**Kick-off: mobile air purifier robot**

Our client, a consumer brand, wants a robot that drives from room to room, cleans the air and humidifies it. It is for households that don't want an appliance in every room. We make it under contract, 30,000 a year. It sells as a premium product, so looks and feel count, but the client will compare our unit price with other makers'.

**Air and water**
- At least 250 m³/h of clean air through an H13 filter, with odour removal.
- 1.4 litres of water, 0.2 litres an hour evaporated, no mist, and no water left standing in the body.
- Filter and water are handled without tools.

**Getting about**
- It maps the home and finds its own way at 0.3 m/s.
- It takes 10° slopes, up and across, and 15 mm door sills, and stops at stairs.
- At most 400 mm wide and 600 mm tall. It turns on the spot in a 450 mm gap.
- At most 16 kg empty. One adult must be able to lift it full. People will lean on the top: allow 150 N.

**Power**
- Two hours per charge, and a recharge within 8 hours while it goes on cleaning.
- The client's dock is fixed. It gives 24 V, up to 5 A, on two contacts 50 mm apart and 51 mm above the floor, with an infrared beacon midway between them.

**Safety and surroundings**
- Homes with small children, pets and hair, rooms up to 40 °C.
- The 5.6 mm child-finger probe must not reach moving blades.
- Nothing harmful may run while the filter compartment is open.

**Making it**
We have our own toolroom, press shop, plastics and rubber moulding, machining, die casting, wire forming, painting, plating, board assembly and a final line. Motors, cells, sensors, filter media and standard hardware come from catalogue suppliers.

The designer's answer:

**What has to sit above what**

I plan on 14 kg empty and 15.4 kg with water, so 151 N on the floor. On a 10° slope 26 N of that pulls downhill. The body is tall and narrow, so tipping matters as much as climbing.

Battery, wheels and power board go at the bottom, the filter in the middle, the fan above it, and lidar and computer on top. The water is the awkward item. Low down it would help stability, but wheels, castors and a 150 x 72 x 42 mm pack already fill the base, and the water would need a pump to reach the outlet. I put two 0.7 litre tanks round the fan, where the air leaves. Each is a complete humidifier. A felt wick stands in the water and wets a spacer mesh on the roof, and both come out with the tank. The fan housing steps inward behind them, so none of their water stands inside it.

The body is 350 mm across, 357 mm over the bumper and 527 mm tall.

**Wheels, slopes and sills**

Two driven wheels at the rear with a front castor would be simpler. With the wheels 100 mm behind the middle, though, the front sweeps a circle of about 560 mm, and I have 450. So the driven wheels stand on the centre line, 270 mm apart, with four castors round them. The bumper then sweeps 364 mm.

Six contacts on an uneven floor need springs. Each wheel hangs on a trailing arm whose spring gives about 28 N (1.38 N/mm x 20 mm). With the arm's weight that is 31 N per tyre, and at a friction of 0.7 the pair pulls 43 N. Stronger springs would unload the castors. Empty on a 10° slope they keep 73 N, or 62 when the robot backs down it, because braking then presses the tyres harder. At 100 mm from the middle that holds 6.2 N·m, enough while the centre of mass stays below 260 mm. I estimate 230.

Across the slope the castors stand only 56 mm out and hold 87 N x 56 mm = 4.9 N·m, where 26 N at about 250 mm ask for 6.5. A square steel torsion bar ties the two arms together, so the wheels' full track resists the lean, with up to 62 N x 135 mm = 8.4 N·m more.

Climbing takes 26 N x 40 mm / 2 = 0.52 N·m per wheel. A brushed 545 motor through three spur stages, 65:1, gives 0.6 rated and 1.5 peak, at 72 rpm or 0.3 m/s. At peak the last mesh carries 1.5 N·m / 26 mm = 58 N, about 35 MPa at the acetal pinion's tooth root. Acetal and nylon gears alternate. If one wheel takes the load of both, the outer 688 bearing sees 62 x 40.5 / 24 = 105 N, which is light for it.

A 15 mm sill is high for a 40 mm castor roller. Each fork therefore carries a cone that meets the sill first, rides up and leaves the roller a step of 4. If the cone slides at a friction of 0.11, the front pair needs 26 N on it with the tanks empty and 31 N full, then 33 N for that last step, all within 43. At a friction of 0.3 the cone would take 45 N full. As the front rises the springs relax by 15 N in all, but the drive's thrust, 29 mm below the arms' pivots, presses the tyres down by about as much. The belly is a 2 mm steel plate 16 mm above the floor, with flush screws.

Eight cliff sensors pass a stair edge at least 32 mm before the middle of any tyre or trailing roller. The full 43 N stop the robot in 16 mm, plus 9 mm for 30 ms of reaction. Forwards, braking takes load off the trailing arms and leaves 33 N, so 30 mm in all.

**Moving the air**

I allow 300 Pa for the whole path. An axial fan in the 144 mm throat at 2,200 rpm has a tip speed of 16.6 m/s, and half ρu² is only 165 Pa. A backward-curved impeller reaching 107 mm radius runs at 24.7 m/s there, where the same sum gives 366 Pa, so I take that one. On the back plate its blades end at 86 mm, though, which gives only about 235 Pa, so its pressure at 250 m³/h has to be worked out against the 300. It sits directly on a 45 W brushless motor. The bought pleat pack is charged fleece, 60 Pa at 300 m³/h, with 600 g of carbon inside it.

**Getting the filter out**

Lifting the cartridge out from above would mean removing tanks, fan and head. It slides out to the left instead. Each side has a door, whose polyester mesh keeps hair off the pleats. Sliding it between fixed decks would drag its foam gaskets, so it stands on a seat. A ring cam with six ramps lifts that seat by 5 mm when its lever swings 30°. Raised, the seat squeezes each 5 mm gasket by 1.5. Lowered, it leaves 2 mm of air.

With both sides open, only front and rear pillars remain to carry the top. Four channels of 2 mm steel, 240 mm long, stand in them between the two decks.

A UV-C module lies in the seat. Reed switches at both doors and a microswitch at the filter form one chain, which alone feeds one of the lamp's two transistors. An open door kills the lamp by wire, and the controller stops fan and wheels.

**Pieces and processes**

At 30,000 a year nearly every shaped piece is injection moulded. Decks, chassis, housing and impeller are PBT-GF30, which takes up little moisture beside the humidifier. Gear cases and wheels are PA6-GF30, castor forks acetal with PTFE, most visible covers PC-ABS, and tanks, top disc and windows PC. Moulding asks for walls near 3 mm, draft and 1 to 1.5 mm inside radii. Skirt and pillar are one shell, front and rear, so the visible faces have no joint between them. Plate, posts, filter liner and dock contacts are pressed from sheet.

The top disc overhangs by 40 mm and is the handle, with 24 mm of finger room beneath it. Ribs 12 mm deep run across its underside, from one side of the rim that rests on the light ring to the other. Below it the light ring props it against a leaning hand.

**Power and leads**

A 14.4 V, 184 Wh pack plugs onto blades in its bay. On the dock a 17 V converter runs the robot while the charger puts 2 A into the pack. One trunk climbs the front pillar, outside the clean air. Leads from the base board to the rear shell, and those to the top disc, have slack, so they can be plugged before those pieces close.

**Assembly and service**

Wheel modules and torsion bar are built first and go into the chassis with castors, sensors, board and battery. The filter deck with its posts closes over the springs. Fan deck, fan housing and shells follow, then filter, doors, belts with their plugs, head and tanks. Shell screws are driven straight up or down. The owner reaches the filter by lifting a latch, and the tanks by pulling them over a sprung ridge.

**Check against the brief**

- Size: met, 350 mm wide of 400 allowed, 357 mm long, 527 mm tall of 600, turning in 364 mm of 450.
- Mass: 14 kg by estimate, to be weighed.
- Clean air: I expect about 280 m³/h through the H13 pack and carbon, to be tested with the outlet's six rings in place, and so is the carbon's uptake of odours.
- Water: 1.4 litres met, to the brim. 0.2 litres an hour needs about 1.1 g from each cubic metre through the mesh, to be tested. Only one tank has a level sensor. Nothing makes mist. No water is stored in the body, and a rubber plug closes each of the belts' six screw wells, where drips would stand.
- Speed: 0.3 m/s met at rated load, but on new floor and near known edges the stairs hold it to 0.2, and to 0.05 just after a change of direction.
- Mapping: lidar, camera and depth module are fitted, the software is to be tested.
- Slopes: 10° holds on hard floor by the figures above, if mass and centre of mass are as estimated. A lighter robot has less on its castors and tips sooner. On carpet the motors have little left at rated torque, to be tested.
- Sills: to be tested. The castors climb 15 mm only if their cones slide easily, and the tyre meets that edge 51° up from its lowest point, and grip alone won't lift it. It needs the run-up, which at the 0.2 m/s allowed on new floor has less than half the energy, so that speed is to be tested too. If it fails, the wheels must be larger. The 16 mm belly rules out anything much higher. Glass-filled nylon slides at 0.3 or worse, so the forks are acetal with PTFE: at 0.2 the cone takes 37 N full.
- Stairs: 30 mm of stopping in 32, to be tested, also on dark floors and just after a change of direction, while the castors still lead. On new floor and near known edges the controller keeps to 0.2 m/s, which takes 15 mm. Castors that still lead can leave as little as 4.7 mm, so there it drives the first 100 mm after a change of direction, eight times their trail, at 0.05 m/s. That takes 1.5 mm of reaction and 0.6 of braking. A run-up to a sill must start further back than those 100 mm.
- Run time: 184 Wh / 70 W = 2.6 h with a new pack, to be tested. Cells of 2.6 Ah, 150 Wh in all, would miss the two hours once they had lost 7% of their capacity. These hold 3.2 Ah, and at 80% they still last 2.1 hours.
- Recharge: 12.8 Ah at 2 A plus the taper is about 7 hours. In a 40 °C room with the fan at full speed the charger may have to cut its current, to be tested.
- Dock: contacts match, 50 mm apart and 51 mm up, with the receiver midway. Running at 70 W and charging at 16.8 V x 2 A = 34 W leave 16 W of its 120 for losses, to be measured.
- Child's finger: met as drawn at the intake guard, widest gap 5.3 mm, and at the outlet with a tank removed, widest gap 5.4 mm. There the finger must pass over a wall and some 40 mm down, but no switch senses a missing tank, and four rings, evenly spaced, would leave gaps of 8.3 mm. Six rings, 2.2 mm thick, share out the 50.5 mm between motor pod and wall: (50.5 - 6 x 2.2) / 7 = 5.3 mm on average. They cost some air. Moulding tolerance and the bars' give under the probe must stay within the 0.3 mm left at the intake and 0.2 at the outlet, which has to be worked out for both guards. The level sensor, 4.5 mm thick, fits outside the last of them.
- Open filter compartment: met by the switch chain; the fan coasts behind its guard.
- Tool-free filter and water: met, with a latch and a lever for the filter and a pull for each tank.
- Heat and hair: pack, fan motor and vision computer are to be tested at 40 °C. The door mesh screens the filter, but hair can still wind round axles and castors, which needs a trial.
- Lifting: 151 N over four head screws is 38 N each. The disc's bending is to be tested. Whether one adult manages the full 15.4 kg by its edge is to be tried with users.
- Leaning: missed at the disc's edge. With the castors turned inward, 150 N x 70 mm = 10.5 N·m tips the empty robot, which holds 75 N x 100 mm = 7.5. Pressed at a side edge, it leans by about 7° until a wheel arm meets its stop, and is then close to tipping. Nearer the middle it stands, and the disc is to be tested. The base must widen towards the allowed 400 mm, with castors, wheels and cliff sensors further out. Touching at 130 mm, the castors hold 75 N x 130 mm = 9.8 N·m against 150 N x 40 mm = 6; the side is to be worked out.
- Unit price: not costed, which must be done before release.

**It can still tip**

The wider base isn't in the model that follows. It must be made, and the stairs tested, before release.

design.py (build123d, millimetres) builds the pieces and their assembly, and ends with product, the parts list, where each made piece names the folder of its shop programs. Part 1 of 4:

FILE: design.py
"""Mobile air purifier robot. The front is -y; angles round the body count from the front toward +x, the robot's left."""

import math
from functools import cache
from itertools import chain, pairwise

from build123d import *


SIDES = 1, -1  # left, right

# Mouldings and their screws
WALL = 3
DECK = 3
DRAFT = 0.6
SHUT_OFF = 3  # the lean of an edge along which a mould's halves shut on each other
CORNER, SMALL_CORNER, TIGHT_CORNER = 1.5, 1.2, 1  # inside radii between walls of 3, of 2.5, and where room is short
SMALL, MEDIUM, LARGE = 2.2, 2.9, 3.5  # thread-forming screws
PILOT = {SMALL: 1.75, MEDIUM: 2.3, LARGE: 2.75}
BOSS = {SMALL: 4.8, MEDIUM: 6, LARGE: 7.2}
CLEAR = {SMALL: 2.6, MEDIUM: 3.4, LARGE: 4}
RIB = 1.8
BOARD = 1.6
GROMMET, HEAD_GROMMET, BLIND_GROMMET = (14, 10, 17), (20, 15, 25), (12, 8, 16)  # hole, bore, flange
TRUNK_HOLE = 20  # passes a VH4 plug

# Outer body
R = 175
R_IN = R - WALL
SKIRT_Z = 22
SILL_Z = 108
BELT_Z = 340.5
BAND_Z = 388
BAND_TOP = 456
SHELL_TOP = 464
RIM_LOW, RIM_TOP = BAND_TOP + 0.5, 470
PILLAR_HALF = 65.6
BAND_ARC = 22.7, 157.3  # the rear end mirrors the front one
CAMERA_W, CAMERA_H, CAMERA_R, CAMERA_Z = 86, 94, 12, 413
LENS_Z = 408
DEPTH_Z, DEPTH_EYE = 377, 22
DISC_R, DISC_TOP = 170, 499
LIGHT_R, LIGHT_Z, LIGHT_TOP = 130, 460, 474
TURRET_R, CAP_R, CAP_Z, CAP_TOP = 36, 38, 518, 527
GRILLE_FINS = 120
SPOKE_ANGLES = 7.5, 19.5  # behind the pillars only these fins run on to the head
BUMPER_HALF, BUMPER_R, BUMPER_LOW, BUMPER_HIGH = 151.5, 182, 33.6, 54.4
BUMPER_IN, BUMPER_END, BUMPER_TRAVEL, BUMPER_STOP_X = 169.6, 78.5, 4, 9

# Chassis
BASE_Z, PLATE_R, PLATE_T, PLATE_EDGE = 16, 166, 2, 0.4
FLOOR_Z = BASE_Z + PLATE_T
FLOOR_TOP = FLOOR_Z + DECK
TOWER_TOP = 97
SIDE_TOWER = 135, 78
MID_TOWER = 132
SIDE_TOWERS = [(sx * SIDE_TOWER[0], sy * SIDE_TOWER[1]) for sy in (-1, 1) for sx in (1, -1)]
MID_TOWERS = [(0, -MID_TOWER), (0, MID_TOWER)]
CASTORS = [(sx * 56, sy * 112) for sy in (-1, 1) for sx in (1, -1)]
WELL_R, WELL_Z, WELL_SEAT, WELL_BOSS = 35, 50, 56, 77
ROLLER_D, ROLLER_W, ROLLER_HOLE, TRAIL = 40, 20, 3.92, 12
FORK_Z, FORK_TOP = 42.5, WELL_SEAT - 0.6
FORK_W, FORK_L, FORK_MID = 28.4, 34, 4.5
SKID_FOOT, SKID_RIM = (11, 4), (33, BASE_Z)  # radius, z: a cone of 29 degrees
STEM_D, STEM_HEAD, CLIP_D, CLIP_T = 8, 12, 7, 0.9
BAY_Y, BAY_L, BAY_W, BAY_Z = 19, 151.4, 73.4, 63
PLATE_SCREWS = [(side * x, y) for side in SIDES for x, y in ((25, -30), (25, 68), (116, -104), (116, 104))]
BATTERY, BATTERY_PAD, BATTERY_PAD_T = (150, 72, 42), (110, 50), 4.5
BATTERY_LEADS = 71.5, 18
CONNECTOR_X, CONNECTOR_Z, CONNECTOR_EARS, BLADE_PITCH = 70, 70, 15, (-6, -2, 2, 6)
BUMPER_X, BUMPER_Z = 104, 44
BUMPER_SEAT, BUMPER_GUIDE, BUMPER_TIP = 138, 122, 103  # distances ahead of the middle
GATE_EARS = 9.5
BUMPER_GATES = [(sx * BUMPER_X, -94, 41) for sx in (1, -1)]
LIFT_GATES = [(sx * 117.2, 54, 32) for sx in (1, -1)]
CLIFF_R, CLIFF_EAR, CLIFF_Z = 156, 11, 27
CLIFFS = [(12, 180), (-12, 0), (69, 90), (-69, 90), (111, 90), (-111, 90), (168, 0), (-168, 180)]  # angle round the body, turn of the sensor

# Wheel modules, whose z runs outward along the axle from the motor's face
WHEEL_D, WHEEL_W, TRACK = 80, 25, 270
AXLE_Z = WHEEL_D / 2
MODULE_X = 89
STAGES = [(0.5, 16, 64), (0.6, 16, 64), (0.8, 16, 65)]  # module, pinion, wheel: 65 to 1
CENTRES = [m * (a + b) / 2 for m, a, b in STAGES]
TRAIN_ANGLES = 110, 215, 145  # from each wheel to the pinion that drives it
ARM, ARM_ANGLE = 65, 190
ARM_RISE, ARM_DROP = 8.8, 13.3  # 10 up and 15 down at the wheel
CASE_WALL, CASE_DEEP, CASE_TOP = 2.5, 27, 43
COVER_SCREWS = [(30.5, -14), (-47, -18), (-67, 36.5), (26, 35.5)]
STOP_LUG = 39, 16
GEAR_PIN, PIVOT_D, PIVOT_L, PIVOT_LAND = 3, 5, 40, 6
PIVOT_FROM = 85.2
GEAR_Z = 5, 5.5, 11.3, 18  # motor pinion, first gear, second gear, output gear
AXLE_D, AXLE_FLAT, AXLE_SEAT = 8, 7, 10
AXLE_STEPS = 3, 8, 12, 14, 27, 35, 54  # end, shoulder, collar, collar, shoulder, flat, end
BEARING_D, BEARING_W = 16, 5  # 688
BEARING_Z = AXLE_STEPS[0], AXLE_STEPS[4]  # pressed on the axle, up to its shoulders
BEARING_SEAT, END_PLAY = BEARING_D + 0.01, 0.2  # H7: the outer rings slide into case and cover, so that no press force passes through the balls
WHEEL_MID = TRACK / 2 - MODULE_X
RIM_D, TREADS = 70, 24
MOTOR_D, MOTOR_L, MOTOR_BOSS, MOTOR_HOLES, MOTOR_SHAFT = 35.8, 50, 13, 12.5, 3.175  # 545 can
MOTOR_TABS = 11.8
ARM_SPRING = dict(wire=1.4, outer=18, active_coils=6, free_length=52, fitted_length=32)  # no stronger: the castors must keep enough weight to hold the body level on a slope of 10 degrees
ARM_SPRING_Z = 20
UP_STOP = 103, -22, 5  # x, y, radius
BAR, BAR_AT, BAR_GRIP, BAR_LEAD, BAR_L = 6, (-48, -5), 14, 2.5, 2 * MODULE_X - 0.4  # the square torsion bar and its sockets
BAR_RELIEF, BAR_RELIEF_AT = 1.4, 3.7
BAR_TWIST = 2  # degrees, with one wheel bearing the load of both

# Frame
DECK_R = 171.6
DECK_TOP = TOWER_TOP + DECK
SEAT_Z, RECESS_Z = 118, 104
SEAT_R, SEAT_LIFT, SEAT_CREST, SEAT_PLAY = 92.5, 5, 0.3, 0.8
SEAT_TOP = SEAT_Z + SEAT_LIFT
SEAT_PEG_R, SEAT_PEG_Z = 57, RECESS_Z - DECK - SEAT_PLAY
CAM_R, CAM_W, CAM_T, CAM_RAMPS, CAM_SWING = 78, 12, 2.5, 6, 30
LEVER_ANGLE, LEVER_R, LEVER_W = 134, 149, 12
UV_Z = SEAT_TOP - 14
SENSE_Z, SENSE_REACH, SENSE_PITCH, SENSE_T, SENSE_HINGE = 126, 30, 9.5, 6.4, (-8.6, 7.6)  # the filter's microswitch
SENSE_TILT, SENSE_FREE = 4, 12.5  # its lever's slope, pressed and free; it switches at 5.5
SENSE_HOLE = -130, 54
UV_EARS, UV_CABLE_Y = 19, 27
UV_SINK_R, UV_SINK_ARC, UV_FIN_T, UV_FIN_H, UV_FIN_PITCH = 35, 155, 1.2, 10, 15  # the UV module's heat sink
FAN_DECK_Z = 340.2
FAN_DECK_TOP = FAN_DECK_Z + DECK
CEILING_Z = 325
POST_X, POST_Y, POST_W, POST_FLANGE, POST_T = 32, 156, 40, 20, 2
POST_L = FAN_DECK_Z - DECK_TOP
POST_TAB_W, POST_TAB_HOLE, POST_TAB_Y, POST_PEG = 28, 8, 12, 4
POSTS = [(sx * POST_X, sy) for sy in (-1, 1) for sx in (1, -1)]
POST_SCREWS = [(x + k * POST_TAB_HOLE, sy * (POST_Y - POST_TAB_Y)) for x, sy in POSTS for k in (-1, 1)]
SHELL_PEGS = 165, 275
LUG_SEAT, LUG_T = 93.5, 2.9
PILLAR_LUG, PILLAR_LUG_Z = (48, 150), 352
TRUNK_Y = -150

# Rear panel
PANEL_Y, PANEL_W, PANEL_H, PANEL_Z = 168, 88, 54, 65
SWITCH_Z, CONTACT_Z, CONTACT_X = 78, 51, 25
CONTACT_L, CONTACT_H, CONTACT_T, CONTACT_LEG, CONTACT_LEG_W = 26, 12, 1.2, 12, 6.3
CONTACT_PITCH, BARB, BARB_Z, BARB_L = 17, 0.4, 4.3, 2.5
RECEIVER_EAR = 9
SPEAKER_X, SPEAKER_Z, SPEAKER_Y, SPEAKER_PITCH = 22, 405, 159, 33
AIR_Z, AIR_Y, AIR_EARS = 364, 162, 30
AIR_DUCT, AIR_GASKET, AIR_WINDOW, AIR_PITCH = (47, 25), (50, 29, 2), (19, 20), 23
CAMERA_Y, CAMERA_EARS, DEPTH_EARS = 160, 24, 35

# Doors
DOOR_ARC = 24, 156  # the rear end mirrors the front one
DOOR_R, DOOR_IN, MESH_R, MESH_T = 173, 157, 168, 0.5
DOOR_LOW, DOOR_TOP, MESH_LOW, MESH_TOP = 109.2, 339.2, 125, 317
DOOR_WINDOWS, DOOR_BLUNT = [(3, 57), (63, 109), (115, 145)], 0.6  # behind the mesh
HINGE_R, HINGE_ANGLE, HINGE_D, HINGE_L, HINGE_CHAMFER = 162.5, 152.5, 4, 243, 0.5
DOOR_SWING, DOOR_PLAY = 115.7, 1  # degrees outward; room round the latch's nose, so that it always drops
BUFFER_D, BUFFER_H, BUFFER_Z, BUFFER_ANGLE, BUFFER_SQUEEZE = 12, 6, 107, 141, 1
RAMP_ANGLE = 45
MAGNET_R, MAGNET_ANGLE, REED_R, REED_ANGLE = 164, 38, 161.5, 36  # the magnet stands over one end of the reed
MAGNET_D, MAGNET_T, MAGNET_Z = 6, 2, DOOR_LOW + 0.1
LATCH_ANGLE, LATCH_WINDOW, LATCH_TOP = 32, 27, 364
LATCH_W, LATCH_BACK, LATCH_LIFT, NOSE_W, NOSE_T, NOSE_Z = 30, 161, 4, 10, 5, 336.5
LATCH_SEAT, LATCH_STOP, LATCH_SPRING_R = 366, 378, 166
SHELF, SHELF_R = 2.6, 132.4
CATCH_X, CATCH_W, CATCH_L, CATCH_H, CATCH_BEND = 162, 9, 25, 1.5, 5  # the tongue that holds a tank
LATCH_SPRING = dict(wire=0.6, outer=7.4, active_coils=9, free_length=26, fitted_length=BAND_Z - SHELF - LATCH_SEAT)
BUMPER_SPRING = dict(wire=0.7, outer=11, active_coils=6, free_length=22, fitted_length=BUMPER_SEAT - BUMPER_GUIDE)
BELT_SCREW_R, BELT_SCREW_ANGLES, BELT_WELL = 149, (50, 90, 130), 7.6

# Filter
FILTER_D, FILTER_BORE, FILTER_H, FILTER_CAP = 240, 158, 195, 2.2
FILTER_Z = (SEAT_TOP + CEILING_Z - FILTER_H) / 2
GASKET_D, GASKET_W, GASKET_T = 184, 9, 5
HANDLE_R, HANDLE_W = 146, 64
PLEATS = 72
LINER_R, LINER_T, LINER_H = 82.3, 1, FILTER_H - 2 * FILTER_CAP
LINER_SLOTS, LINER_SLOT, LINER_ROWS = 20, (52, 15), (-60, 0, 60)

# Fan and humidifier: the drum shows through the tanks
DRUM_R, DRUM_TOP = 130, 430
FOOT_R, FOOT_ANGLES = 139, (70, 110, 250, 290)
POCKET_R, POCKET_TOP, VANE_TOP = 115.4, 435, 412
FUNNEL_HALF = 21.8  # degrees each way behind a pillar
VANES, VANE_RINGS = 9, (68.4, 75.9, 83.5, 91, 98.5, 106.1)  # no gap passes a child's finger of 5.6, and the level sensor fits outside the last
POD_R, POD_Z = 62, 398
POD_SCREW_R, POD_ANGLES = 52, (30, 150, 210, 330)
FAN_MOTOR_D, FAN_MOTOR_H, FAN_SPIGOT, FAN_PCD, FAN_SHAFT, FAN_FLAT, FAN_SHOULDER = 85, 38, 26, 64, 8, 7, 11
PAD_RING, PAD_T, PAD_HOLE, FAN_HOLE = (30, 81), 2, 8.4, 4.5
FAN_MOTOR_Z = POD_Z + DECK + 0.8 * PAD_T  # on collars, which limit the pad's squeeze
HUB_LOW, HUB_TOP = 368, 388
BLADES, BLADE_R, BLADE_CENTRE = 9, 110, (-61, 48)
THROAT_R, GUARD_Z = 72, 336
GUARD_HUB, GUARD_BAR, GUARD_RINGS = 12, 1.4, (18, 24.6, 31.2, 37.8, 44.5, 51.2, 56.6, 62, 67.4)  # no gap passes a child's finger of 5.6; within 20 of the blades they are 4
CABLE_PORT_Z = 418
TANK_IN, TANK_WALL, ROOF_Z = 115.7, 2.5, 434  # 0.7 litres each
TANK_Z = BAND_Z + TANK_WALL
FILLER_R, FILLER_D, VENT_R, VENT_D = 152.5, 32, 132, 1
WICK_R, WICK_T, WICK_ARC, WICK_STEM, WICK_SQUEEZE = 119, 8, 128, 24, 1
WICK_Z, GUTTER_Z, GUTTER_CORNER = TANK_Z + 0.5, 428, 0.7
WICK_MESH_H, WICK_HOLDERS = BAND_TOP - ROOF_Z, (12, 36, 60)

# Head
BOWL_Z, LEDGE_R, LEDGE_Z = 446, 125.8, 457
EAVE_R, GRILLE_R = 133, 162
FUNNEL_FOOT, FUNNEL_END = (126.9, 431.8), 21.4  # the funnels end short of the next fin, so that the mould's shut-off has room to lean
PORT_Y = 53
GATE_ROOM, GATE_POCKET = 0.9, 7  # depth and width of the room for a gate's vestige
HEAD_SCREW_R = 28
DISC_UNDER = DISC_TOP - WALL
DISC_RIB_OFF, DISC_RIB_Z = 36, DISC_UNDER - 12  # the ribs pass the lidar this far from the middle
LEAD_Z = DISC_RIB_Z - 3  # leads that cross the head run under the ribs
LIDAR_EAR_R, LIDAR_Z = 30, 487
HEAD_BOARD = 44, 124
HEAD_BOARD_X, HEAD_BOARD_Z = 58, 463
HEAD_HOLES = [(x, y) for x in (-17, 17) for y in (-36, 36)]
LIGHT_BOARD_R, LIGHT_BOARD_ARC, LIGHT_BOARD_Z = (102, 116), 38, 466
LIGHT_HOLE_R, LIGHT_HOLE_ANGLE = 109, 22
MICS = [(83, -48), (83, 48)]

# Boards and their JST sockets: kind, poles, the edge that it faces (angle), place along that edge
BASE_BOARD = 124, 76
BASE_BOARD_Z = 77
BASE_HOLES = [(x, y) for x in (-57.5, 57.5) for y in (-33.5, 33.5)]
ENCODER_BOARD = 32, 42
MOTOR_CAP_Z, MOTOR_CAP_D = -52, 25.8
SPACER_D, SPACER_BORE, SPACER_T = 22, 8.2, 1.5
ENCODER_Z = MOTOR_CAP_Z - SPACER_T  # the socket's pins end 1.7 short of the motor's can
SOCKET = {"PH": (2, 7.6, 4.8), "VH": (3.96, 15.4, 8.5)}  # pitch, depth, height
PINS_BEHIND = {"PH": 6.25, "VH": 13.45}  # from the mouth
VH_HOLE = 1.7
PLUG_OUT = 3
BASE_SOCKETS = {
    "trunk": ("VH", 4, 0, 0), "front cliff": ("PH", 4, 0, 18), "left bumper": ("PH", 4, 0, 46), "right bumper": ("PH", 4, 0, -46),
    "left motor": ("PH", 6, 90, -21), "left cliff": ("PH", 4, 90, -7), "left reed": ("PH", 2, 90, 3), "battery": ("VH", 4, 90, BATTERY_LEADS[1]),
    "right motor": ("PH", 6, 270, 21), "right cliff": ("PH", 4, 270, 7), "right reed": ("PH", 2, 270, -3), "filter": ("PH", 2, 270, -11.5), "uv": ("PH", 2, 270, -20),
    "switch": ("VH", 2, 180, -30), "dock": ("VH", 3, 180, -14), "receiver": ("PH", 4, 180, 15), "rear cliff": ("PH", 4, 180, 29),
    "left lift": ("PH", 4, 180, -45), "right lift": ("PH", 4, 180, 45),
}
HEAD_SOCKETS = {
    "trunk": ("VH", 4, 270, PORT_Y), "fan": ("VH", 4, 270, -PORT_Y), "computer": ("PH", 6, 270, 17), "light": ("PH", 4, 0, 3),
    "air": ("PH", 4, 180, -1), "water": ("PH", 4, 180, -13), "speakers": ("PH", 4, 270, -20),
    "front mic": ("PH", 2, 90, -20), "rear mic": ("PH", 2, 90, 20),
}


def polar(r, angle):
    return r * math.sin(math.radians(angle)), -r * math.cos(math.radians(angle))


def step(point, length, angle):
    return point[0] + length * math.cos(math.radians(angle)), point[1] + length * math.sin(math.radians(angle))


def slope(length, angle=DRAFT):
    return abs(length) * math.tan(math.radians(angle))


SECOND_AT = step((0, 0), CENTRES[2], TRAIN_ANGLES[2])
FIRST_AT = step(SECOND_AT, CENTRES[1], TRAIN_ANGLES[1])
MOTOR_AT = step(FIRST_AT, CENTRES[0], TRAIN_ANGLES[0])
MOTOR_TURN = TRAIN_ANGLES[0] - 90
MOTOR_SCREWS = [step(MOTOR_AT, k * MOTOR_HOLES, MOTOR_TURN) for k in SIDES]
PIVOT_AT = step((0, 0), ARM, ARM_ANGLE)
PIVOT_Y, PIVOT_Z = PIVOT_AT[0], AXLE_Z + PIVOT_AT[1]
KEEPER_X, KEEPER_Z = PIVOT_FROM + PIVOT_L + 3, 25.5
SPRING_X = MODULE_X + ARM_SPRING_Z


def swung(point, angle):
    """Where a point of the arm lies in y and z when the arm has risen by the angle."""
    away = Vector(point[0] - PIVOT_AT[0], point[1] - PIVOT_AT[1]).rotate(Axis.Z, angle)
    return PIVOT_Y + away.X, PIVOT_Z + away.Y


DOWN_STOP_Y, DOWN_STOP_Z = swung(STOP_LUG, -ARM_DROP)
UP_STOP_Z = swung((0, CASE_TOP), ARM_RISE)[1] - slope(swung((0, CASE_TOP), ARM_RISE)[0] - UP_STOP[1] - UP_STOP[2], ARM_RISE) - slope(MODULE_X + CASE_DEEP - UP_STOP[0])


# Features that many pieces share

def profile(points, plane=Plane.XY):
    """A polygon; a third number at a corner rounds it."""
    with BuildSketch(plane) as sketch:
        Polygon(*[p[:2] for p in points], align=None)
        for x, y, radius in (p for p in points if len(p) > 2):
            fillet(sketch.vertices().sort_by_distance((x, y, 0))[0], radius)
    return sketch.sketch


def turned(points, start=180, end=540):
    """A profile of (radius, z) revolved about z, between two angles round the body."""
    with BuildPart() as body:
        revolve(profile(points, Plane((0, 0, 0), x_dir=polar(1, start), z_dir=polar(1, start - 90))), Axis.Z, end - start)
    return body.part


def ring(inner, outer, low, high, *arc):
    return turned([(inner, low), (outer, low), (outer, high), (inner, high)], *arc)


def rod(d, low, high):
    return ring(0, d / 2, low, high)


def peg(d, root, tip, draft=DRAFT):
    """A drafted round post or pocket, d across at its tip."""
    return turned([(0, root), (d / 2 + slope(tip - root, draft), root), (d / 2, tip), (0, tip)])


def bore(d, mouth, floor, lead=0.3, draft=0.0):
    """A hole with a lead-in chamfer, d across at half its depth."""
    way, taper = math.copysign(1, floor - mouth), slope((floor - mouth) / 2, draft)
    return turned([(0, mouth), (d / 2 + taper + lead, mouth), (d / 2 + taper, mouth + way * lead), (d / 2 - taper, floor), (0, floor)])


def block(length, width, root, tip, radius=0.0, draft=DRAFT):
    """A drafted block or pocket, length x width at its root."""
    with BuildPart() as body:
        with BuildSketch(Plane.XY.offset(root)):
            RectangleRounded(length, width, radius) if radius else Rectangle(length, width)
        extrude(amount=tip - root, taper=draft) if tip > root else extrude(amount=root - tip, dir=(0, 0, -1), taper=draft)
    return body.part


def box(x0, x1, y0, y1, z0, z1):
    return Solid.make_box(x1 - x0, y1 - y0, z1 - z0, Plane((x0, y0, z0)))


def rib(start, end, root, tip, thick=RIB):
    """A drafted rib between two points in plan, of the given thickness at its tip."""
    run = Vector(end) - Vector(start)
    place = Location((Vector(start) + Vector(end)) / 2, math.degrees(math.atan2(run.Y, run.X)))
    return place * block(run.length, thick + 2 * slope(tip - root), root, tip)


def put(shape, places, mode=Mode.ADD):
    with Locations(*places):
        add(shape, mode=mode)


def cut(shape, places=((0, 0),)):
    put(shape, places, Mode.SUBTRACT)


def round_roots(part, radius):
    """Rounds the corners in which the last feature meets what was there."""
    fillet(part.edges(Select.NEW), radius)


def pocket(solid, floor, radius):
    """A pocket, rounded along its floor."""
    return solid.fillet(radius, solid.edges().filter_by_position(Axis.Z, floor - 0.01, floor + 0.01))


def pilot_hole(size, mouth, floor):
    """A drafted hole for a thread-forming screw."""
    return bore(PILOT[size], mouth, floor, draft=0.5)


def screw_bosses(size, places, root, top, floor):
    """Bosses from root to top, with pilot holes down to floor."""
    put(peg(BOSS[size], root, top), places)
    cut(pilot_hole(size, top, floor), places)


def towers(size, places, under, shoulder, top, d):
    """Hollow stand-offs, cored from under the floor, each with a screw boss on its shoulder."""
    put(peg(d, under + 1, shoulder, 0.8), places)
    cut(peg(d - 4.8, under, shoulder - 2.4, 0.8), places)
    screw_bosses(size, places, shoulder - 1, top, shoulder)


def around(radius, angles, z=0.0):
    """Places round the body; each one's -y points outward."""
    return [Location((*polar(radius, a), z), a) for a in angles]


def ahead(x, z):
    """A place whose own z runs forward from the middle of the body."""
    return Plane.XZ.location * Pos(x, z)


def mirrored(shape):
    with BuildPart() as other:
        mirror(shape, Plane.YZ)
    return other.part


# Chassis: black pan with castor wells, battery bay, pivot eyes and towers

def opening_corners(side, grow):
    corners = [(88.5 - grow, -55 - grow), (122 + grow, -55 - grow), (122 + grow, -44 - grow), (151 + grow, -44 - grow), (151 + grow, 44 + grow), (119.5 - grow, 44 + grow), (119.5 - grow, 37 + grow), (88.5 - grow, 37 + grow)]
    return [(side * x, y) for x, y in corners][::side]


def wheel_opening(side, grow):
    return profile(opening_corners(side, grow), Plane.XY.offset(FLOOR_Z))


def pivot_bore(side):
    return Plane((0, PIVOT_Y, PIVOT_Z), z_dir=(side, 0, 0)) * rod(PIVOT_D + 0.1, PIVOT_FROM - 0.2, 220)


def guide_hole(side):
    return ahead(side * BUMPER_X, BUMPER_Z) * box(-1.65, 1.65, -4.25, 4.25, BUMPER_GUIDE - 5, 220)


CLIFF_PLACES = [place * Rot(0, 0, turn) for place, (_, turn) in zip(around(CLIFF_R, [a for a, _ in CLIFFS]), CLIFFS)]

CONNECTOR_SCREWS = [(CONNECTOR_X, BAY_Y + BATTERY_LEADS[1] + k * CONNECTOR_EARS) for k in SIDES]


def make_chassis():
    bay, guide = [(0, BAY_Y)], 1.7 - BUMPER_GUIDE
    bumper_stop = BUMPER_TRAVEL - math.sqrt(BUMPER_IN**2 - (BUMPER_STOP_X + 1.7) ** 2) - 0.1
    walls = [  # from, to, top, thickness
        (56, -77, 56, -36, 27, RIB), (90, 98, 131, 80, 27, RIB), (80, 60, 86, 95, 27, RIB),
        *[(x, PIVOT_Y - 6.5, x, PIVOT_Y + 6.5, 34, 3.9) for x in (86.6, 120.9)], (86, PIVOT_Y, 74, PIVOT_Y, 33, 3),  # pivot eyes
        (105, 39.5, 105, DOWN_STOP_Y + 6, DOWN_STOP_Z, 3),  # the arm's lower stop
        (BUMPER_X - 6.5, guide, BUMPER_X + 6.5, guide, 52, 3), (BUMPER_X, guide, BUMPER_X, guide + 12, 36, RIB),  # bumper guide
        (BUMPER_STOP_X, bumper_stop, BUMPER_STOP_X, -148, 36, 3.2),
    ]
    with BuildPart() as chassis:
        add(turned([(0, FLOOR_Z), (PLATE_R + 0.3, FLOOR_Z), (PLATE_R + 0.4, BASE_Z), (169.2, BASE_Z, 1.5), (171.25, 22.5), (171.3, 25.5), (168.6, 25.5), (167.6, FLOOR_TOP, 1), (0, FLOOR_TOP)]))
        for side in SIDES:
            extrude(wheel_opening(side, 2.4), 5, dir=(0, 0, 1))
            extrude(wheel_opening(side, 0), 10, dir=(0, 0, 1), mode=Mode.SUBTRACT)
        put(turned([(0, FLOOR_TOP - 1), (WELL_R + DECK, FLOOR_TOP - 1), (WELL_R + 2.4, WELL_Z + DECK, 5), (0, WELL_Z + DECK)]), CASTORS)
        round_roots(chassis, CORNER)
        put(peg(BEARING_D + 5, WELL_Z + 1, WELL_BOSS), CASTORS)
        round_roots(chassis, CORNER)
        put(block(BAY_L + 2 * DECK, BAY_W + 2 * DECK, FLOOR_TOP - 1, BAY_Z + DECK, 7), bay)
        round_roots(chassis, CORNER)
        put(peg(13.4, FLOOR_Z + 1, LUG_SEAT, 0.8), SIDE_TOWERS)  # the shells' screws come up through these
        round_roots(chassis, CORNER)
        add([rib((side * a, b), (side * c, d), FLOOR_TOP - 1, top, thick) for side in SIDES for a, b, c, d, top, thick in walls])
        add([rib((-22, y), (22, y), FLOOR_TOP - 1, 27) for y in (-112, 112)] + [rib((0, a), (0, b), FLOOR_TOP - 1, 27) for a, b in ((-127, -36), (74, 127))])
        cut(turned([(0, FLOOR_Z), (WELL_R, FLOOR_Z), (WELL_R - 0.6, WELL_Z, 2), (0, WELL_Z)]), CASTORS)
        cut(peg(BEARING_D + 0.8, WELL_Z, WELL_SEAT), CASTORS)
        cut(bore(BEARING_D + 0.02, WELL_SEAT, WELL_SEAT + BEARING_W, 0.4), CASTORS)  # seats of two 688 bearings: the lower slides in with the stem, the upper is pressed
        cut(bore(BEARING_D - 0.08, WELL_BOSS, WELL_BOSS - BEARING_W, 0.4), CASTORS)
        cut(peg(14, WELL_BOSS, WELL_SEAT), CASTORS)
        cut(pocket(block(BAY_L, BAY_W, FLOOR_Z, BAY_Z, 4), BAY_Z, CORNER), bay)
        cut(block(9, 20, BAY_Z + DECK, BAY_Z, 1), [(CONNECTOR_X, BAY_Y + BATTERY_LEADS[1])])
        screw_bosses(SMALL, CONNECTOR_SCREWS, BAY_Z + 1, CONNECTOR_Z, CONNECTOR_Z - 5.5)
        put(peg(BOSS[MEDIUM], FLOOR_TOP - 1, FLOOR_Z + 10.5), PLATE_SCREWS)
        cut(pilot_hole(MEDIUM, FLOOR_Z, FLOOR_Z + 8.5), PLATE_SCREWS)
        screw_bosses(MEDIUM, [(x, BAY_Y + y) for x, y in BASE_HOLES], BAY_Z + 1, BASE_BOARD_Z, BASE_BOARD_Z - 9)
        towers(LARGE, MID_TOWERS, FLOOR_Z, TOWER_TOP - 14, TOWER_TOP, 15)
        cut(peg(8.6, FLOOR_Z, LUG_SEAT - DECK, 0.8), SIDE_TOWERS)
        cut(rod(CLEAR[LARGE], LUG_SEAT - DECK, LUG_SEAT), SIDE_TOWERS)
        for gates in (BUMPER_GATES, LIFT_GATES):
            screw_bosses(SMALL, [(x + k * GATE_EARS, y) for x, y, _ in gates for k in SIDES], FLOOR_TOP - 1, gates[0][2], gates[0][2] - 8)
        screw_bosses(MEDIUM, [(side * KEEPER_X, PIVOT_Y) for side in SIDES], FLOOR_TOP - 1, KEEPER_Z, FLOOR_Z)
        screw_bosses(SMALL, [place * Pos(CLIFF_EAR, 0) for place in CLIFF_PLACES], FLOOR_TOP - 1, CLIFF_Z, FLOOR_TOP)
        cut(box(-5.2, 5.2, -3.2, 3.2, FLOOR_Z - 1, FLOOR_TOP + 1), CLIFF_PLACES)
        add([tool(side) for tool in (pivot_bore, guide_hole) for side in SIDES], mode=Mode.SUBTRACT)
    return chassis.part


PLATE_HOLES = [(2 * WELL_R + 1, at) for at in CASTORS] + [(11, polar(CLIFF_R, a)) for a, _ in CLIFFS] + [(9, at) for at in SIDE_TOWERS]
COUNTERSINK = 6


def make_bottom_plate():
    """Closes the battery bay and stiffens the pan. Its screws lie flush, so that it passes over a sill of 15."""
    with BuildPart() as plate:
        with BuildSketch():
            Circle(PLATE_R)
            for d, at in PLATE_HOLES:
                with Locations(at):
                    Circle(d / 2, mode=Mode.SUBTRACT)
            for side in SIDES:
                add(profile([(x, y, 1.5) for x, y in opening_corners(side, 0.5)]), mode=Mode.SUBTRACT)
        extrude(amount=PLATE_T)
        fillet(plate.edges().group_by(Axis.Z)[0], PLATE_EDGE)  # the die rolls the edges that a hand meets; the burr lies against the chassis
        cut(bore(CLEAR[MEDIUM], 0, PLATE_T, (COUNTERSINK - CLEAR[MEDIUM]) / 2), PLATE_SCREWS)
    return plate.part


def make_battery_pad():
    with BuildPart() as pad:
        with BuildSketch():
            RectangleRounded(*BATTERY_PAD, 3)
        extrude(amount=BATTERY_PAD_T)
    return pad.part


def behind_fork():
    """All that lies behind the fork's open back, which leans for the mould's shut-off."""
    back, low, top = FORK_MID + FORK_L / 2, SKID_FOOT[1], FORK_Z + DECK
    with BuildPart() as behind:
        extrude(profile([(back, low), (WELL_R + 1, low), (WELL_R + 1, top), (back - slope(top - low, SHUT_OFF), top)], Plane.YZ), WELL_R, both=True)
    return behind.part


def make_castor_fork():
    (a, low), (b, high) = SKID_FOOT, SKID_RIM
    back = FORK_MID + FORK_L / 2
    with BuildPart() as fork:
        put(block(FORK_W, FORK_L, low, FORK_Z + DECK, 3), [(0, FORK_MID)])
        cut(turned([(0, low), (b, low), (b, high + 1), (a, low + 1), (0, low + 1)]))
        add(turned([(0, low), (a, low), (b, high), (b - 0.1, high + 1.6), (b - 2.8, high + 1.6), (a - 0.7, low + 2.7), (0, low + 2.7)]))
        round_roots(fork, SMALL_CORNER)
        cut(behind_fork())
        add(peg(14, FORK_Z + 1, FORK_TOP))
        round_roots(fork, CORNER)
        add(peg(10.4, FORK_TOP - 1, WELL_SEAT))  # bears on the lower bearing's inner ring
        cut(pocket(block(ROLLER_W + 2.6, 2 * FORK_L, low, FORK_Z, 2), FORK_Z, SMALL_CORNER), [(0, back + DECK)])
        cut(waisted(STEM_D - 0.1, FORK_Z, WELL_SEAT))  # grips the stem's knurl
        cut(rod(ROLLER_HOLE, -20, 20), [Plane((0, TRAIL, ROLLER_D / 2), z_dir=(1, 0, 0)).location])
    return fork.part


def make_castor_roller():
    r, w = ROLLER_D / 2, ROLLER_W / 2
    half = [(2.1, 0), (2.2, w + 0.6), (4.4, w + 0.6), (4.7, 1.3, SMALL_CORNER), (r - 3.3, 1.3, SMALL_CORNER), (r - 3, w), (r - 0.6, w, 1.5)]
    with BuildPart() as roller:
        add(turned(half + [(r, 0)] + [(p[0], -p[1], *p[2:]) for p in half[:0:-1]]))
    return roller.part


STEM_GROOVE = WELL_BOSS + 0.2 - FORK_Z
STEM_L = STEM_GROOVE + 3.8


def make_castor_stem():
    r = STEM_D / 2
    with BuildPart() as stem:
        add(turned([(0, -2), (STEM_HEAD / 2, -2, 0.5), (STEM_HEAD / 2, 0), (r, 0), (r, STEM_L - 0.5), (r - 0.5, STEM_L), (0, STEM_L)]))
        cut(ring(CLIP_D / 2, r + 1, STEM_GROOVE, STEM_GROOVE + CLIP_T + 0.05))  # for a DIN 6799 clip of size 7
    return stem.part


# Wheel module

def teeth(module, count, z):
    """An involute spur gear's outline with a tooth on +x; each tooth is 0.1 module thin for backlash."""
    pitch, pressure = module * count / 2, math.radians(20)
    base, tip, root = pitch * math.cos(pressure), pitch + module, pitch - 1.25 * module
    involute = lambda a: math.tan(a) - a
    half = lambda r: math.degrees((math.pi / 2 - 0.1) / count + involute(pressure) - involute(math.acos(min(base / r, 1))))
    low = max(base, root)
    at = lambda r, way: step((0, 0), r, way * half(r))
    with BuildSketch() as tooth:
        with BuildLine():
            for way in SIDES:
                ThreePointArc(at(low, way), at((low + tip) / 2, way), at(tip, way))
            Line(at(tip, -1), at(tip, 1))
            Polyline(at(low, 1), at(root - module / 2, 1), at(root - module / 2, -1), at(low, -1))
        make_face()
    with BuildSketch(Plane.XY.offset(z)) as outline:
        Circle(root)
        with PolarLocations(0, count):
            add(tooth.sketch)
    return outline.sketch


def flatted_bore(d, flat, low, high):
    with BuildPart() as hole:
        add(rod(d, low, high))
        cut(box(flat - d / 2, d, -d, d, low, high))
    return hole.part


def waisted(d, low, high, flat=None):
    """A bore that two core pins form; it is narrowest where they meet."""
    with BuildPart() as hole:
        with BuildSketch(Plane.XY.offset((low + high) / 2)):
            Circle(d / 2)
            if flat:
                with Locations((flat, 0)):
                    Rectangle(d, d, mode=Mode.SUBTRACT)
        extrude(amount=(high - low) / 2, both=True, taper=-DRAFT)
    return hole.part


def make_motor_pinion():
    with BuildPart() as pinion:
        extrude(teeth(*STAGES[0][:2], 0), 6, dir=(0, 0, 1))
        cut(flatted_bore(MOTOR_SHAFT - 0.04, 2.66, 0, 6))
    return pinion.part


GATE_PAD_R, GATE_PAD_D = 4.8, 3  # beside the hub, where nothing runs past the gate's vestige


def cluster(stage, wheel_w, pinion_w, hub):
    """A stage's wheel and the next stage's pinion in one piece, cored to a web."""
    module, _, count = STAGES[stage]
    rim = module * (count / 2 - 1.25) - 1.8
    with BuildPart() as gear:
        extrude(teeth(module, count, 0), wheel_w, dir=(0, 0, 1))
        extrude(teeth(*STAGES[stage + 1][:2], wheel_w), pinion_w, dir=(0, 0, 1))
        add(rod(6.4, wheel_w, wheel_w + pinion_w + hub))
        cut(turned([(3.6, 0), (rim, 0), (rim - 0.1, wheel_w - 2.4), (3.7, wheel_w - 2.4)]))
        put(peg(GATE_PAD_D, wheel_w - 1, 0), [(0, GATE_PAD_R)])
        cut(waisted(GEAR_PIN + 0.15, 0, wheel_w + pinion_w + hub))
    return gear.part


FIRST_WIDTHS, SECOND_WIDTHS = (5, 7, 0.5), (6, 7.5, 1.8)  # wheel, pinion, thrust collar


def make_first_gear():
    return cluster(0, *FIRST_WIDTHS)


def make_second_gear():
    return cluster(1, *SECOND_WIDTHS)


def make_output_gear():
    module, _, count = STAGES[2]
    with BuildPart() as gear:
        extrude(teeth(module, count, 0), 7, dir=(0, 0, 1))
        cut(turned([(7.8, 0), (22.6, 0), (22.5, 4.2), (7.9, 4.2)]))
        add(peg(15.4, 1, AXLE_STEPS[3] - GEAR_Z[3]))
        cut(bore(AXLE_SEAT - 0.08, AXLE_STEPS[3] - GEAR_Z[3], 7, 0.5))
    return gear.part


AXLE_COLLAR, AXLE_THREAD = 11.6, 10


def make_axle():
    a, b, c, d, e, flat, end = AXLE_STEPS
    r, seat, collar = AXLE_D / 2, AXLE_SEAT / 2, AXLE_COLLAR / 2
    with BuildPart() as axle:
        add(turned([(0, a), (r - 0.4, a), (r, a + 0.4), (r, b), (seat, b), (seat, c), (collar, c), (collar, d), (seat, d), (seat, e - 0.4), (seat - 0.4, e), (r, e), (r, end - 0.4), (r - 0.4, end), (0, end)]))
        cut(box(AXLE_FLAT - r, 6, -6, 6, flat, end))
        cut(rod(4, end - AXLE_THREAD, end))  # M4
        cut(turned([(0, end), (1.65, end), (1.65, end - AXLE_THREAD - 3), (0, end - AXLE_THREAD - 4)]))
    return axle.part


def case_outline(inset, z):
    """The gear case's outline round its gears, set in from the outer face."""
    with BuildSketch(Plane.XY.offset(z)) as outline:
        Polygon((8, -8), (8, CASE_TOP - 23), (MOTOR_AT[0] + 3, CASE_TOP - 23), (FIRST_AT[0] + 1.5, FIRST_AT[1] + 1.5), (-3, -8), align=None)
        offset(amount=23 - inset)
    return outline.sketch


@cache
def make_left_gear_case():
    with BuildPart() as case:
        extrude(case_outline(0, CASE_DEEP), CASE_DEEP, dir=(0, 0, -1), taper=DRAFT)
        fillet(case.edges().group_by(Axis.Z)[0], CASE_WALL)
        put(peg(10, CASE_DEEP, 0), [PIVOT_AT])
        add(rib(PIVOT_AT, FIRST_AT, CASE_DEEP, 0, 6.5))
        put(peg(BOSS[MEDIUM], CASE_DEEP, CASE_DEEP - 11), COVER_SCREWS)
        fillet(case.edges(Select.NEW).filter_by_position(Axis.Z, 0, CASE_DEEP - 1), SMALL_CORNER)
        put(block(3.2, 12, CASE_DEEP, CASE_DEEP - 14), [(0, CASE_TOP - 1)])  # tongue inside the spring
        fillet(case.edges(Select.NEW).filter_by_position(Axis.Z, CASE_DEEP - 13, CASE_DEEP - 1), TIGHT_CORNER)
        put(block(10, 3, CASE_DEEP, CASE_DEEP - 14), [(STOP_LUG[0] - 5 + 0.1, STOP_LUG[1] + 1.4)])
        cut(pocket(extrude(case_outline(CASE_WALL, CASE_DEEP), CASE_DEEP - CASE_WALL, dir=(0, 0, -1), taper=DRAFT, mode=Mode.PRIVATE), CASE_WALL, SMALL_CORNER))
        add(peg(BEARING_D + 4.4, 1, AXLE_STEPS[1]))
        round_roots(case, SMALL_CORNER)
        cut(bore(BEARING_SEAT, AXLE_STEPS[1], AXLE_STEPS[0], 0.4))
        cut(rod(13.6, 2, AXLE_STEPS[1]))
        for at, z in ((FIRST_AT, GEAR_Z[1]), (SECOND_AT, GEAR_Z[2])):
            put(peg(6.6, 1, z - 0.2), [at])
            cut(bore(GEAR_PIN - 0.03, z - 0.2, 2), [at])
        cut(peg(GEAR_PIN + 0.3, GEAR_Z[2], 8), [SECOND_AT])
        cut(rod(MOTOR_BOSS + 0.1, 0, CASE_WALL), [MOTOR_AT])
        cut(rod(3.4, 0, CASE_WALL), MOTOR_SCREWS)
        cut(bore(PIVOT_D + 0.2, 0, PIVOT_LAND), [PIVOT_AT])
        cut(peg(PIVOT_D + 0.6, CASE_DEEP, PIVOT_LAND), [PIVOT_AT])
        cut(pilot_hole(MEDIUM, CASE_DEEP, CASE_DEEP - 9), COVER_SCREWS)
        put(block(BAR + 5.6, BAR + 5.6, 1, -BAR_GRIP, 2), [BAR_AT])
        round_roots(case, SMALL_CORNER)
        cut(block(BAR - 0.06, BAR - 0.06, 0, -BAR_GRIP, draft=0), [BAR_AT])
        cut(block(BAR + 1.2, BAR + 1.2, -BAR_GRIP, BAR_LEAD - BAR_GRIP, draft=15), [BAR_AT])
        cut(peg(BAR_RELIEF, -BAR_GRIP, 0), [step(BAR_AT, BAR_RELIEF_AT, a) for a in range(45, 360, 90)])  # round reliefs, so that the bar's edges start no crack
    return case.part


@cache
def make_left_gear_cover():
    outer, seat = CASE_DEEP + CASE_WALL, BEARING_Z[1] + END_PLAY
    with BuildPart() as cover:
        extrude(case_outline(0, CASE_DEEP), CASE_WALL, dir=(0, 0, 1))
        put(rod(10.5, CASE_DEEP, outer), [PIVOT_AT])
        add(rib(PIVOT_AT, FIRST_AT, CASE_DEEP, outer, 7))
        put(rod(7.4, CASE_DEEP, outer), COVER_SCREWS)
        add(box(28, 45, 15, 23, CASE_DEEP, outer))  # flag for the lift switch
        extrude(case_outline(CASE_WALL + 0.15, CASE_DEEP), 1.4, dir=(0, 0, -1))  # lapped joint
        extrude(case_outline(CASE_WALL + 1.35, CASE_DEEP), 1.4, dir=(0, 0, -1), mode=Mode.SUBTRACT)
        add(peg(BEARING_D + 4.4, outer - 1, seat + BEARING_W + 1.8))
        cut(bore(BEARING_SEAT, CASE_DEEP, seat + BEARING_W, 0.4))
        cut(rod(13.6, CASE_DEEP, 40))
        put(peg(6.6, outer - 1, 31.8), [FIRST_AT, SECOND_AT])
        for at, z in ((FIRST_AT, GEAR_Z[1] + sum(FIRST_WIDTHS)), (SECOND_AT, GEAR_Z[2] + sum(SECOND_WIDTHS))):
            put(peg(6.6, CASE_DEEP + 1, z + 0.2), [at])
            cut(bore(GEAR_PIN + 0.06, z + 0.2, 30.2), [at])
        put(peg(7.4, CASE_DEEP + 1, GEAR_Z[0] + 6.6), [MOTOR_AT])  # keeps the pinion on its shaft
        cut(peg(4.2, CASE_DEEP, GEAR_Z[0] + 6.6, -DRAFT), [MOTOR_AT])
        cut(rod(PIVOT_D + 0.2, CASE_DEEP, outer), [PIVOT_AT])
        cut(rod(CLEAR[MEDIUM], CASE_DEEP, outer), COVER_SCREWS)
    return cover.part


def make_right_gear_case():
    return mirrored(make_left_gear_case())


def make_right_gear_cover():
    return mirrored(make_left_gear_cover())


def make_torsion_bar():
    """Ties the two arms, so that they rise and fall together and the wheels' whole track holds the body against rolling: 0.3 degrees on a cross slope of 10."""
    with BuildPart() as bar:
        add(block(BAR, BAR, -BAR_L / 2, BAR_L / 2, draft=0))
    return bar.part


def make_encoder_spacer():
    with BuildPart() as spacer:
        add(ring(SPACER_BORE / 2, SPACER_D / 2, 0, SPACER_T))
    return spacer.part


HUB_FACE = AXLE_STEPS[6] - 0.1 - WHEEL_MID  # the screw clamps its washer on the steel


def rim_edge():
    """The wheel's rim, with a ridge that keys the tyre."""
    r, w = RIM_D / 2, WHEEL_W / 2
    return [(r - 0.2, -w), (r, -2), (r + 1.2, -1.5), (r + 1.25, 0), (r + 1.2, 1.5), (r, 2), (r - 0.2, w)]


def make_wheel():
    r, w, back = RIM_D / 2, WHEEL_W / 2, AXLE_STEPS[5] - WHEEL_MID
    with BuildPart() as wheel:
        add(turned([(0, back), (6.3, back), (6.5, HUB_FACE - 2.6, SMALL_CORNER), (r - 2.7, HUB_FACE - 2.6, SMALL_CORNER), (r - 2.4, -w), *rim_edge(),
                    (r - 2.5, w), (r - 2.7, HUB_FACE, SMALL_CORNER), (0, HUB_FACE)]))
        add([rib(polar(5.5, a), polar(r - 1.5, a), HUB_FACE - 2, -4, 1.4) for a in range(30, 360, 60)])
        cut(waisted(AXLE_D + 0.02, back, HUB_FACE, AXLE_FLAT + 0.02))
    return wheel.part


def make_tyre():
    r, w = WHEEL_D / 2, WHEEL_W / 2
    with BuildPart() as tyre:
        add(turned([*rim_edge(), (r - 0.4, w, 2), (r, 0), (r - 0.4, -w, 2)]))
        for way in (1, -1):  # staggered tread
            cut(block(4, 5, way * (w + 0.1), way * 1.5, draft=1.5), around(r + 0.7, [(k + 0.25 * way) * 360 / TREADS for k in range(TREADS)]))
    return tyre.part


# Bumper

def make_bumper():
    outer = [(BUMPER_IN, BUMPER_LOW), (176, BUMPER_LOW + 0.3, 2), (BUMPER_R, 36, 2), (BUMPER_R, 42.5, 5), (175.4, BUMPER_HIGH - 0.3, 2), (BUMPER_IN, BUMPER_HIGH)]
    inner = [(165, 35.8), (175.6, 36.3), (179.6, 37.8, 2.5), (179.6, 41.8), (174.2, 51.6, SMALL_CORNER), (165, 52.2)]
    stems = [ahead(side * BUMPER_X, BUMPER_Z) for side in SIDES]
    with BuildPart() as hollow:
        add(turned(inner, -70, 70))
        put(block(2 * BUMPER_HALF - 4.4, 60, 50, 200), [ahead(0, BUMPER_Z)], Mode.INTERSECT)
        cut(block(3.6, 20, 152, BUMPER_SEAT), stems)  # spring seats
    with BuildPart() as bumper:
        add(turned(outer, -70, 70))
        add(ring(BUMPER_IN, R_IN - 0.02, BUMPER_LOW - 3, BUMPER_HIGH + 3, -70, 70))  # lips that stop behind the shell
        put(block(2 * BUMPER_HALF + 0.5, 60, 50, 200), [ahead(0, BUMPER_Z)], Mode.INTERSECT)
        cut(box(-R, R, -BUMPER_END, 0, 0, SILL_Z))  # blunts the ends behind the shell
        cut(hollow.part)
        put(block(3.1, 8.2, BUMPER_SEAT + 1, BUMPER_TIP), stems)  # guide blade and switch flag
    return bumper.part


# Frame

REED_PLACES = around(REED_R, (REED_ANGLE, -REED_ANGLE))
REED_EARS = 8
HINGES = [polar(HINGE_R, side * HINGE_ANGLE) for side in SIDES]
BUFFERS = [polar(DOOR_IN - BUFFER_D / 2 + BUFFER_SQUEEZE, side * BUFFER_ANGLE) for side in SIDES]
POST_PEGS = [(x, sy * (POST_Y - POST_TAB_Y)) for x, sy in POSTS]


SEAT_PEGS = [polar(SEAT_PEG_R, a) for a in (0, 120, 240)]
SENSE_PLACE = Pos(-FILTER_D / 2 - 0.15, SENSE_REACH - 3, SENSE_Z) * Rot(0, 0, -90 - SENSE_TILT) * Pos(-SENSE_HINGE[0], -SENSE_HINGE[1])
SENSE_SCREWS = [SENSE_PLACE * Pos(k * SENSE_PITCH / 2, 0, -SENSE_Z) for k in SIDES]


def lever_way(grow, low):
    """The gap in the deck through which the cam's lever swings; its sides are the lever's stops."""
    corner = lambda r, angle, way: step(polar(r, angle), way * (LEVER_W / 2 + grow), angle)
    a, b = LEVER_ANGLE - CAM_SWING, LEVER_ANGLE
    with BuildPart() as way:
        extrude(profile([corner(CAM_R, a, -1), corner(LEVER_R, a, -1), corner(LEVER_R, b, 1), corner(CAM_R, b, 1)], Plane.XY.offset(low)), SEAT_TOP - low, dir=(0, 0, 1), taper=-DRAFT)
    return way.part

def make_filter_deck():
    under, recess, floor = SEAT_Z - DECK, SEAT_R + 0.4, RECESS_Z - DECK
    bay = [SENSE_PLACE * Pos(0, 1, -SENSE_Z)]
    with BuildPart() as channel:
        add(lever_way(DECK, floor))
        add(turned([(recess + 1, floor), (124.6, floor), (122.6, under + 1), (recess + 1, under + 1)]), mode=Mode.INTERSECT)
    with BuildPart() as deck:
        add(turned([(43, RECESS_Z), (recess, RECESS_Z, CORNER), (recess + 0.2, SEAT_Z, 1), (123.8, SEAT_Z, 5), (126.5, DECK_TOP, CORNER), (DECK_R, DECK_TOP), (DECK_R, TOWER_TOP), (164.5, TOWER_TOP),
                    (164.3, 89), (162.7, 89), (162.5, TOWER_TOP), (124, TOWER_TOP, DECK), (121.2, under, 2), (recess + 3.1, under, CORNER), (recess + 2.9, floor, DECK), (43, floor)]))
        add(channel.part)
        cut(lever_way(0, RECESS_Z))
        add(ring(CAM_R - CAM_W / 2 - 2.3, CAM_R - CAM_W / 2 - 0.3, RECESS_Z - 1, RECESS_Z + CAM_T))  # centres the cam
        cut(bore(BOSS[MEDIUM] + 0.6, RECESS_Z, floor, 0.5), SEAT_PEGS)
        for arc in ((205, 253), (277, 335)):  # the filter stops against these
            add(turned([(120.3, SEAT_Z, SMALL_CORNER), (118, SEAT_Z), (118, SEAT_Z - 2), (122.9, SEAT_Z - 2), (122.6, SEAT_Z + 15), (120.5, SEAT_Z + 15)], *arc))
        put(block(21, 15, TOWER_TOP, SEAT_Z, 3), bay)
        cut(block(15.4, 9.4, TOWER_TOP, under, 1), bay)
        screw_bosses(SMALL, SENSE_SCREWS, SEAT_Z - 1, SENSE_Z, SEAT_Z)
        add([rib((x, sy * 121), (x, sy * 160.2), TOWER_TOP + 1, 90) for x, sy in POSTS])
        for side in SIDES:
            put(peg(14.4, under + 1, under - 6), [(side * SPRING_X, 0)])
            cut(peg(10.6, under - 6, under), [(side * SPRING_X, 0)])
            put(peg(2 * UP_STOP[2], under + 1, UP_STOP_Z), [(side * UP_STOP[0], UP_STOP[1])])  # the arm's upper stop
            round_roots(deck, CORNER)
            cut(peg(5.6, UP_STOP_Z, under), [(side * UP_STOP[0], UP_STOP[1])])
        cut(block(20, 2 * R, 88, TOWER_TOP, draft=2), [(side * SIDE_TOWER[0], 0) for side in SIDES])  # the shells' lugs slide in here
        put(rod(9, LUG_SEAT + LUG_T, TOWER_TOP), SIDE_TOWERS)
        put(peg(BOSS[LARGE], DECK_TOP - 1, DECK_TOP + 7), SIDE_TOWERS)
        cut(pilot_hole(LARGE, LUG_SEAT + LUG_T, DECK_TOP + 5), SIDE_TOWERS)
        put(rod(11, TOWER_TOP - 2, TOWER_TOP), MID_TOWERS)
        cut(bore(BOSS[LARGE] + 0.4, TOWER_TOP - 2, TOWER_TOP, 0.5), MID_TOWERS)
        cut(rod(CLEAR[LARGE], TOWER_TOP, DECK_TOP), MID_TOWERS + POST_SCREWS)
        put(peg(POST_PEG - 0.4, DECK_TOP - 1, DECK_TOP + 2.5, 3), POST_PEGS)
        put(peg(HINGE_D + 4.4, DECK_TOP - 1, DOOR_LOW + 0.05), HINGES)
        put(peg(4, DECK_TOP - 1, DOOR_LOW + 3), [polar(DOOR_IN - 2.05, side * 75) for side in SIDES])  # the doors shut against these
        put(door_ramp(), around(0, (RAMP_ANGLE, -RAMP_ANGLE)))
        put(peg(5.6, DECK_TOP - 1, BUFFER_Z), BUFFERS)
        put(peg(4, BUFFER_Z - 1, BUFFER_Z + BUFFER_H), BUFFERS)
        cut(bore(HINGE_D + 0.2, DOOR_LOW + 0.05, DECK_TOP), HINGES)
        reed_screws = [place * Pos(k * REED_EARS, 0) for place in REED_PLACES for k in SIDES]
        put(peg(BOSS[SMALL], DECK_TOP - 1, DECK_TOP - 7), reed_screws)
        cut(pilot_hole(SMALL, DECK_TOP, DECK_TOP - 5.5), reed_screws)
        cut(rod(TRUNK_HOLE, TOWER_TOP, DECK_TOP), [(0, TRUNK_Y)])
        cut(rod(9, TOWER_TOP, DECK_TOP), [Pos(SENSE_HOLE), *[place * Pos(0, 16) for place in REED_PLACES]])
    return deck.part


def door_ramp():
    """Lifts a door's free end as it shuts, and carries it."""
    with BuildPart() as ramp:
        add(rib((0, 2 - DOOR_IN), (0, 1 - DECK_R), DECK_TOP - 1, DOOR_LOW - 0.05, 2.2))
        extrude(profile([(-DOOR_IN - 5, DOOR_LOW), (-DECK_R, DOOR_LOW), (-DECK_R, SILL_Z - 0.6)], Plane.YZ), 3, both=True, mode=Mode.SUBTRACT)
    return ramp.part


CAM_ANGLES = range(0, 360, 360 // CAM_RAMPS)
FOOT_Z = RECESS_Z + CAM_T + SEAT_LIFT


def make_filter_cam():
    """Six ramps lift the seat and squeeze the filter's gaskets; past their crests it stays locked. The lever takes 25 N."""
    top, run = RECESS_Z + CAM_T, CAM_R * math.sin(math.radians(CAM_SWING))
    with BuildPart() as ramp:
        extrude(profile([(-4, top - 1), (-3.9, FOOT_Z), (1.5, FOOT_Z), (6, FOOT_Z + SEAT_CREST), (8, FOOT_Z + SEAT_CREST), (run - 3, top), (run - 3, top - 1)], Plane.XZ), CAM_R + 4)
        add(turned([(CAM_R - 1.5, top - 1), (CAM_R + 1.5, top - 1), (CAM_R + 1.4, FOOT_Z + 1), (CAM_R - 1.4, FOOT_Z + 1)]), mode=Mode.INTERSECT)
    with BuildPart() as lever:
        add(box(-LEVER_W / 2, LEVER_W / 2, -LEVER_R, -CAM_R, RECESS_Z, top))
        add(rib((0, -CAM_R - CAM_W / 2), (0, 1 - LEVER_R), top - 1, top + 3))
        add(rib((0, 20 - LEVER_R), (0, -LEVER_R), top - 1, SEAT_Z - 2.5, 2.6))  # thumb tab
    with BuildPart() as cam:
        add(ring(CAM_R - CAM_W / 2, CAM_R + CAM_W / 2, RECESS_Z, top))
        put(ramp.part, around(0, CAM_ANGLES))
        put(lever.part, around(0, [LEVER_ANGLE]))
    return cam.part


def make_filter_seat():
    """Carries the filter and the UV module. Let down, it lies flush with the deck, and the filter has 2 of air above it."""
    under, floor = SEAT_TOP - DECK, UV_Z - DECK
    uv_screws = [(k * UV_EARS, 0) for k in SIDES]
    with BuildPart() as foot:
        extrude(profile([(-1.3, under + 1), (-1.1, FOOT_Z, 1), (1.1, FOOT_Z, 1), (1.3, under + 1)], Plane.XZ.offset(CAM_R - 4)), 8)
        add(rib((0, -41), (0, 1 - SEAT_R), under + 1, under - 5))
    with BuildPart() as seat:
        add(turned([(0, UV_Z), (39, UV_Z, CORNER), (40, SEAT_TOP, 1), (SEAT_R - 0.1, SEAT_TOP, 0.5), (SEAT_R, under - 5), (SEAT_R - 2.2, under - 5),
                    (SEAT_R - 2.4, under, SMALL_CORNER), (42.6, under, CORNER), (41.8, floor), (0, floor)]))
        put(foot.part, around(0, CAM_ANGLES))
        screw_bosses(MEDIUM, SEAT_PEGS, under + 1, SEAT_PEG_Z, SEAT_PEG_Z + 11)  # guides
        put(peg(BOSS[SMALL], UV_Z - 1, UV_Z - 7), uv_screws)
        cut(pilot_hole(SMALL, UV_Z, UV_Z - 5.5), uv_screws)
        cut(rod(BLIND_GROMMET[0], floor, UV_Z), [(0, UV_CABLE_Y)])
    return seat.part


def bent(width, height, t):
    """A channel's section, open toward +y, with bends of one thickness inside."""
    w = width / 2
    return [(-w, height), (-w, 0, 2 * t), (w, 0, 2 * t), (w, height), (w - t, height), (w - t, t, t), (t - w, t, t), (t - w, height)]


POST_RELIEF = 5


def make_post():
    """A steel channel with a tab folded in at each end."""
    with BuildPart() as post:
        extrude(profile(bent(POST_W, POST_FLANGE, POST_T), Plane.XY.offset(POST_RELIEF)), POST_L - 2 * POST_RELIEF, dir=(0, 0, 1))
        extrude(profile(bent(POST_L, POST_FLANGE, POST_T), Plane((0, 0, POST_L / 2), x_dir=(0, 0, 1), z_dir=(-1, 0, 0))), POST_TAB_W / 2, both=True)
        cut(rod(PILOT[LARGE], 0, POST_L), [(k * POST_TAB_HOLE, POST_TAB_Y) for k in (1, -1)])
        cut(rod(POST_PEG, 0, POST_L), [(0, POST_TAB_Y)])
        cut(rod(CLEAR[LARGE], -2, 2), [ahead(0, z - DECK_TOP) for z in SHELL_PEGS])
    return post.part


BELT_SCREWS = [polar(BELT_SCREW_R, side * a) for side in SIDES for a in BELT_SCREW_ANGLES]
FEET = [polar(FOOT_R, a) for a in FOOT_ANGLES]
PILLAR_SCREWS = [(sx * PILLAR_LUG[0], sy * PILLAR_LUG[1]) for sy in (-1, 1) for sx in SIDES]


def nose_slot(low, high, play=0.3):
    return box(-NOSE_W / 2 - play, NOSE_W / 2 + play, -LATCH_BACK - NOSE_T - play, play - LATCH_BACK, low, high)
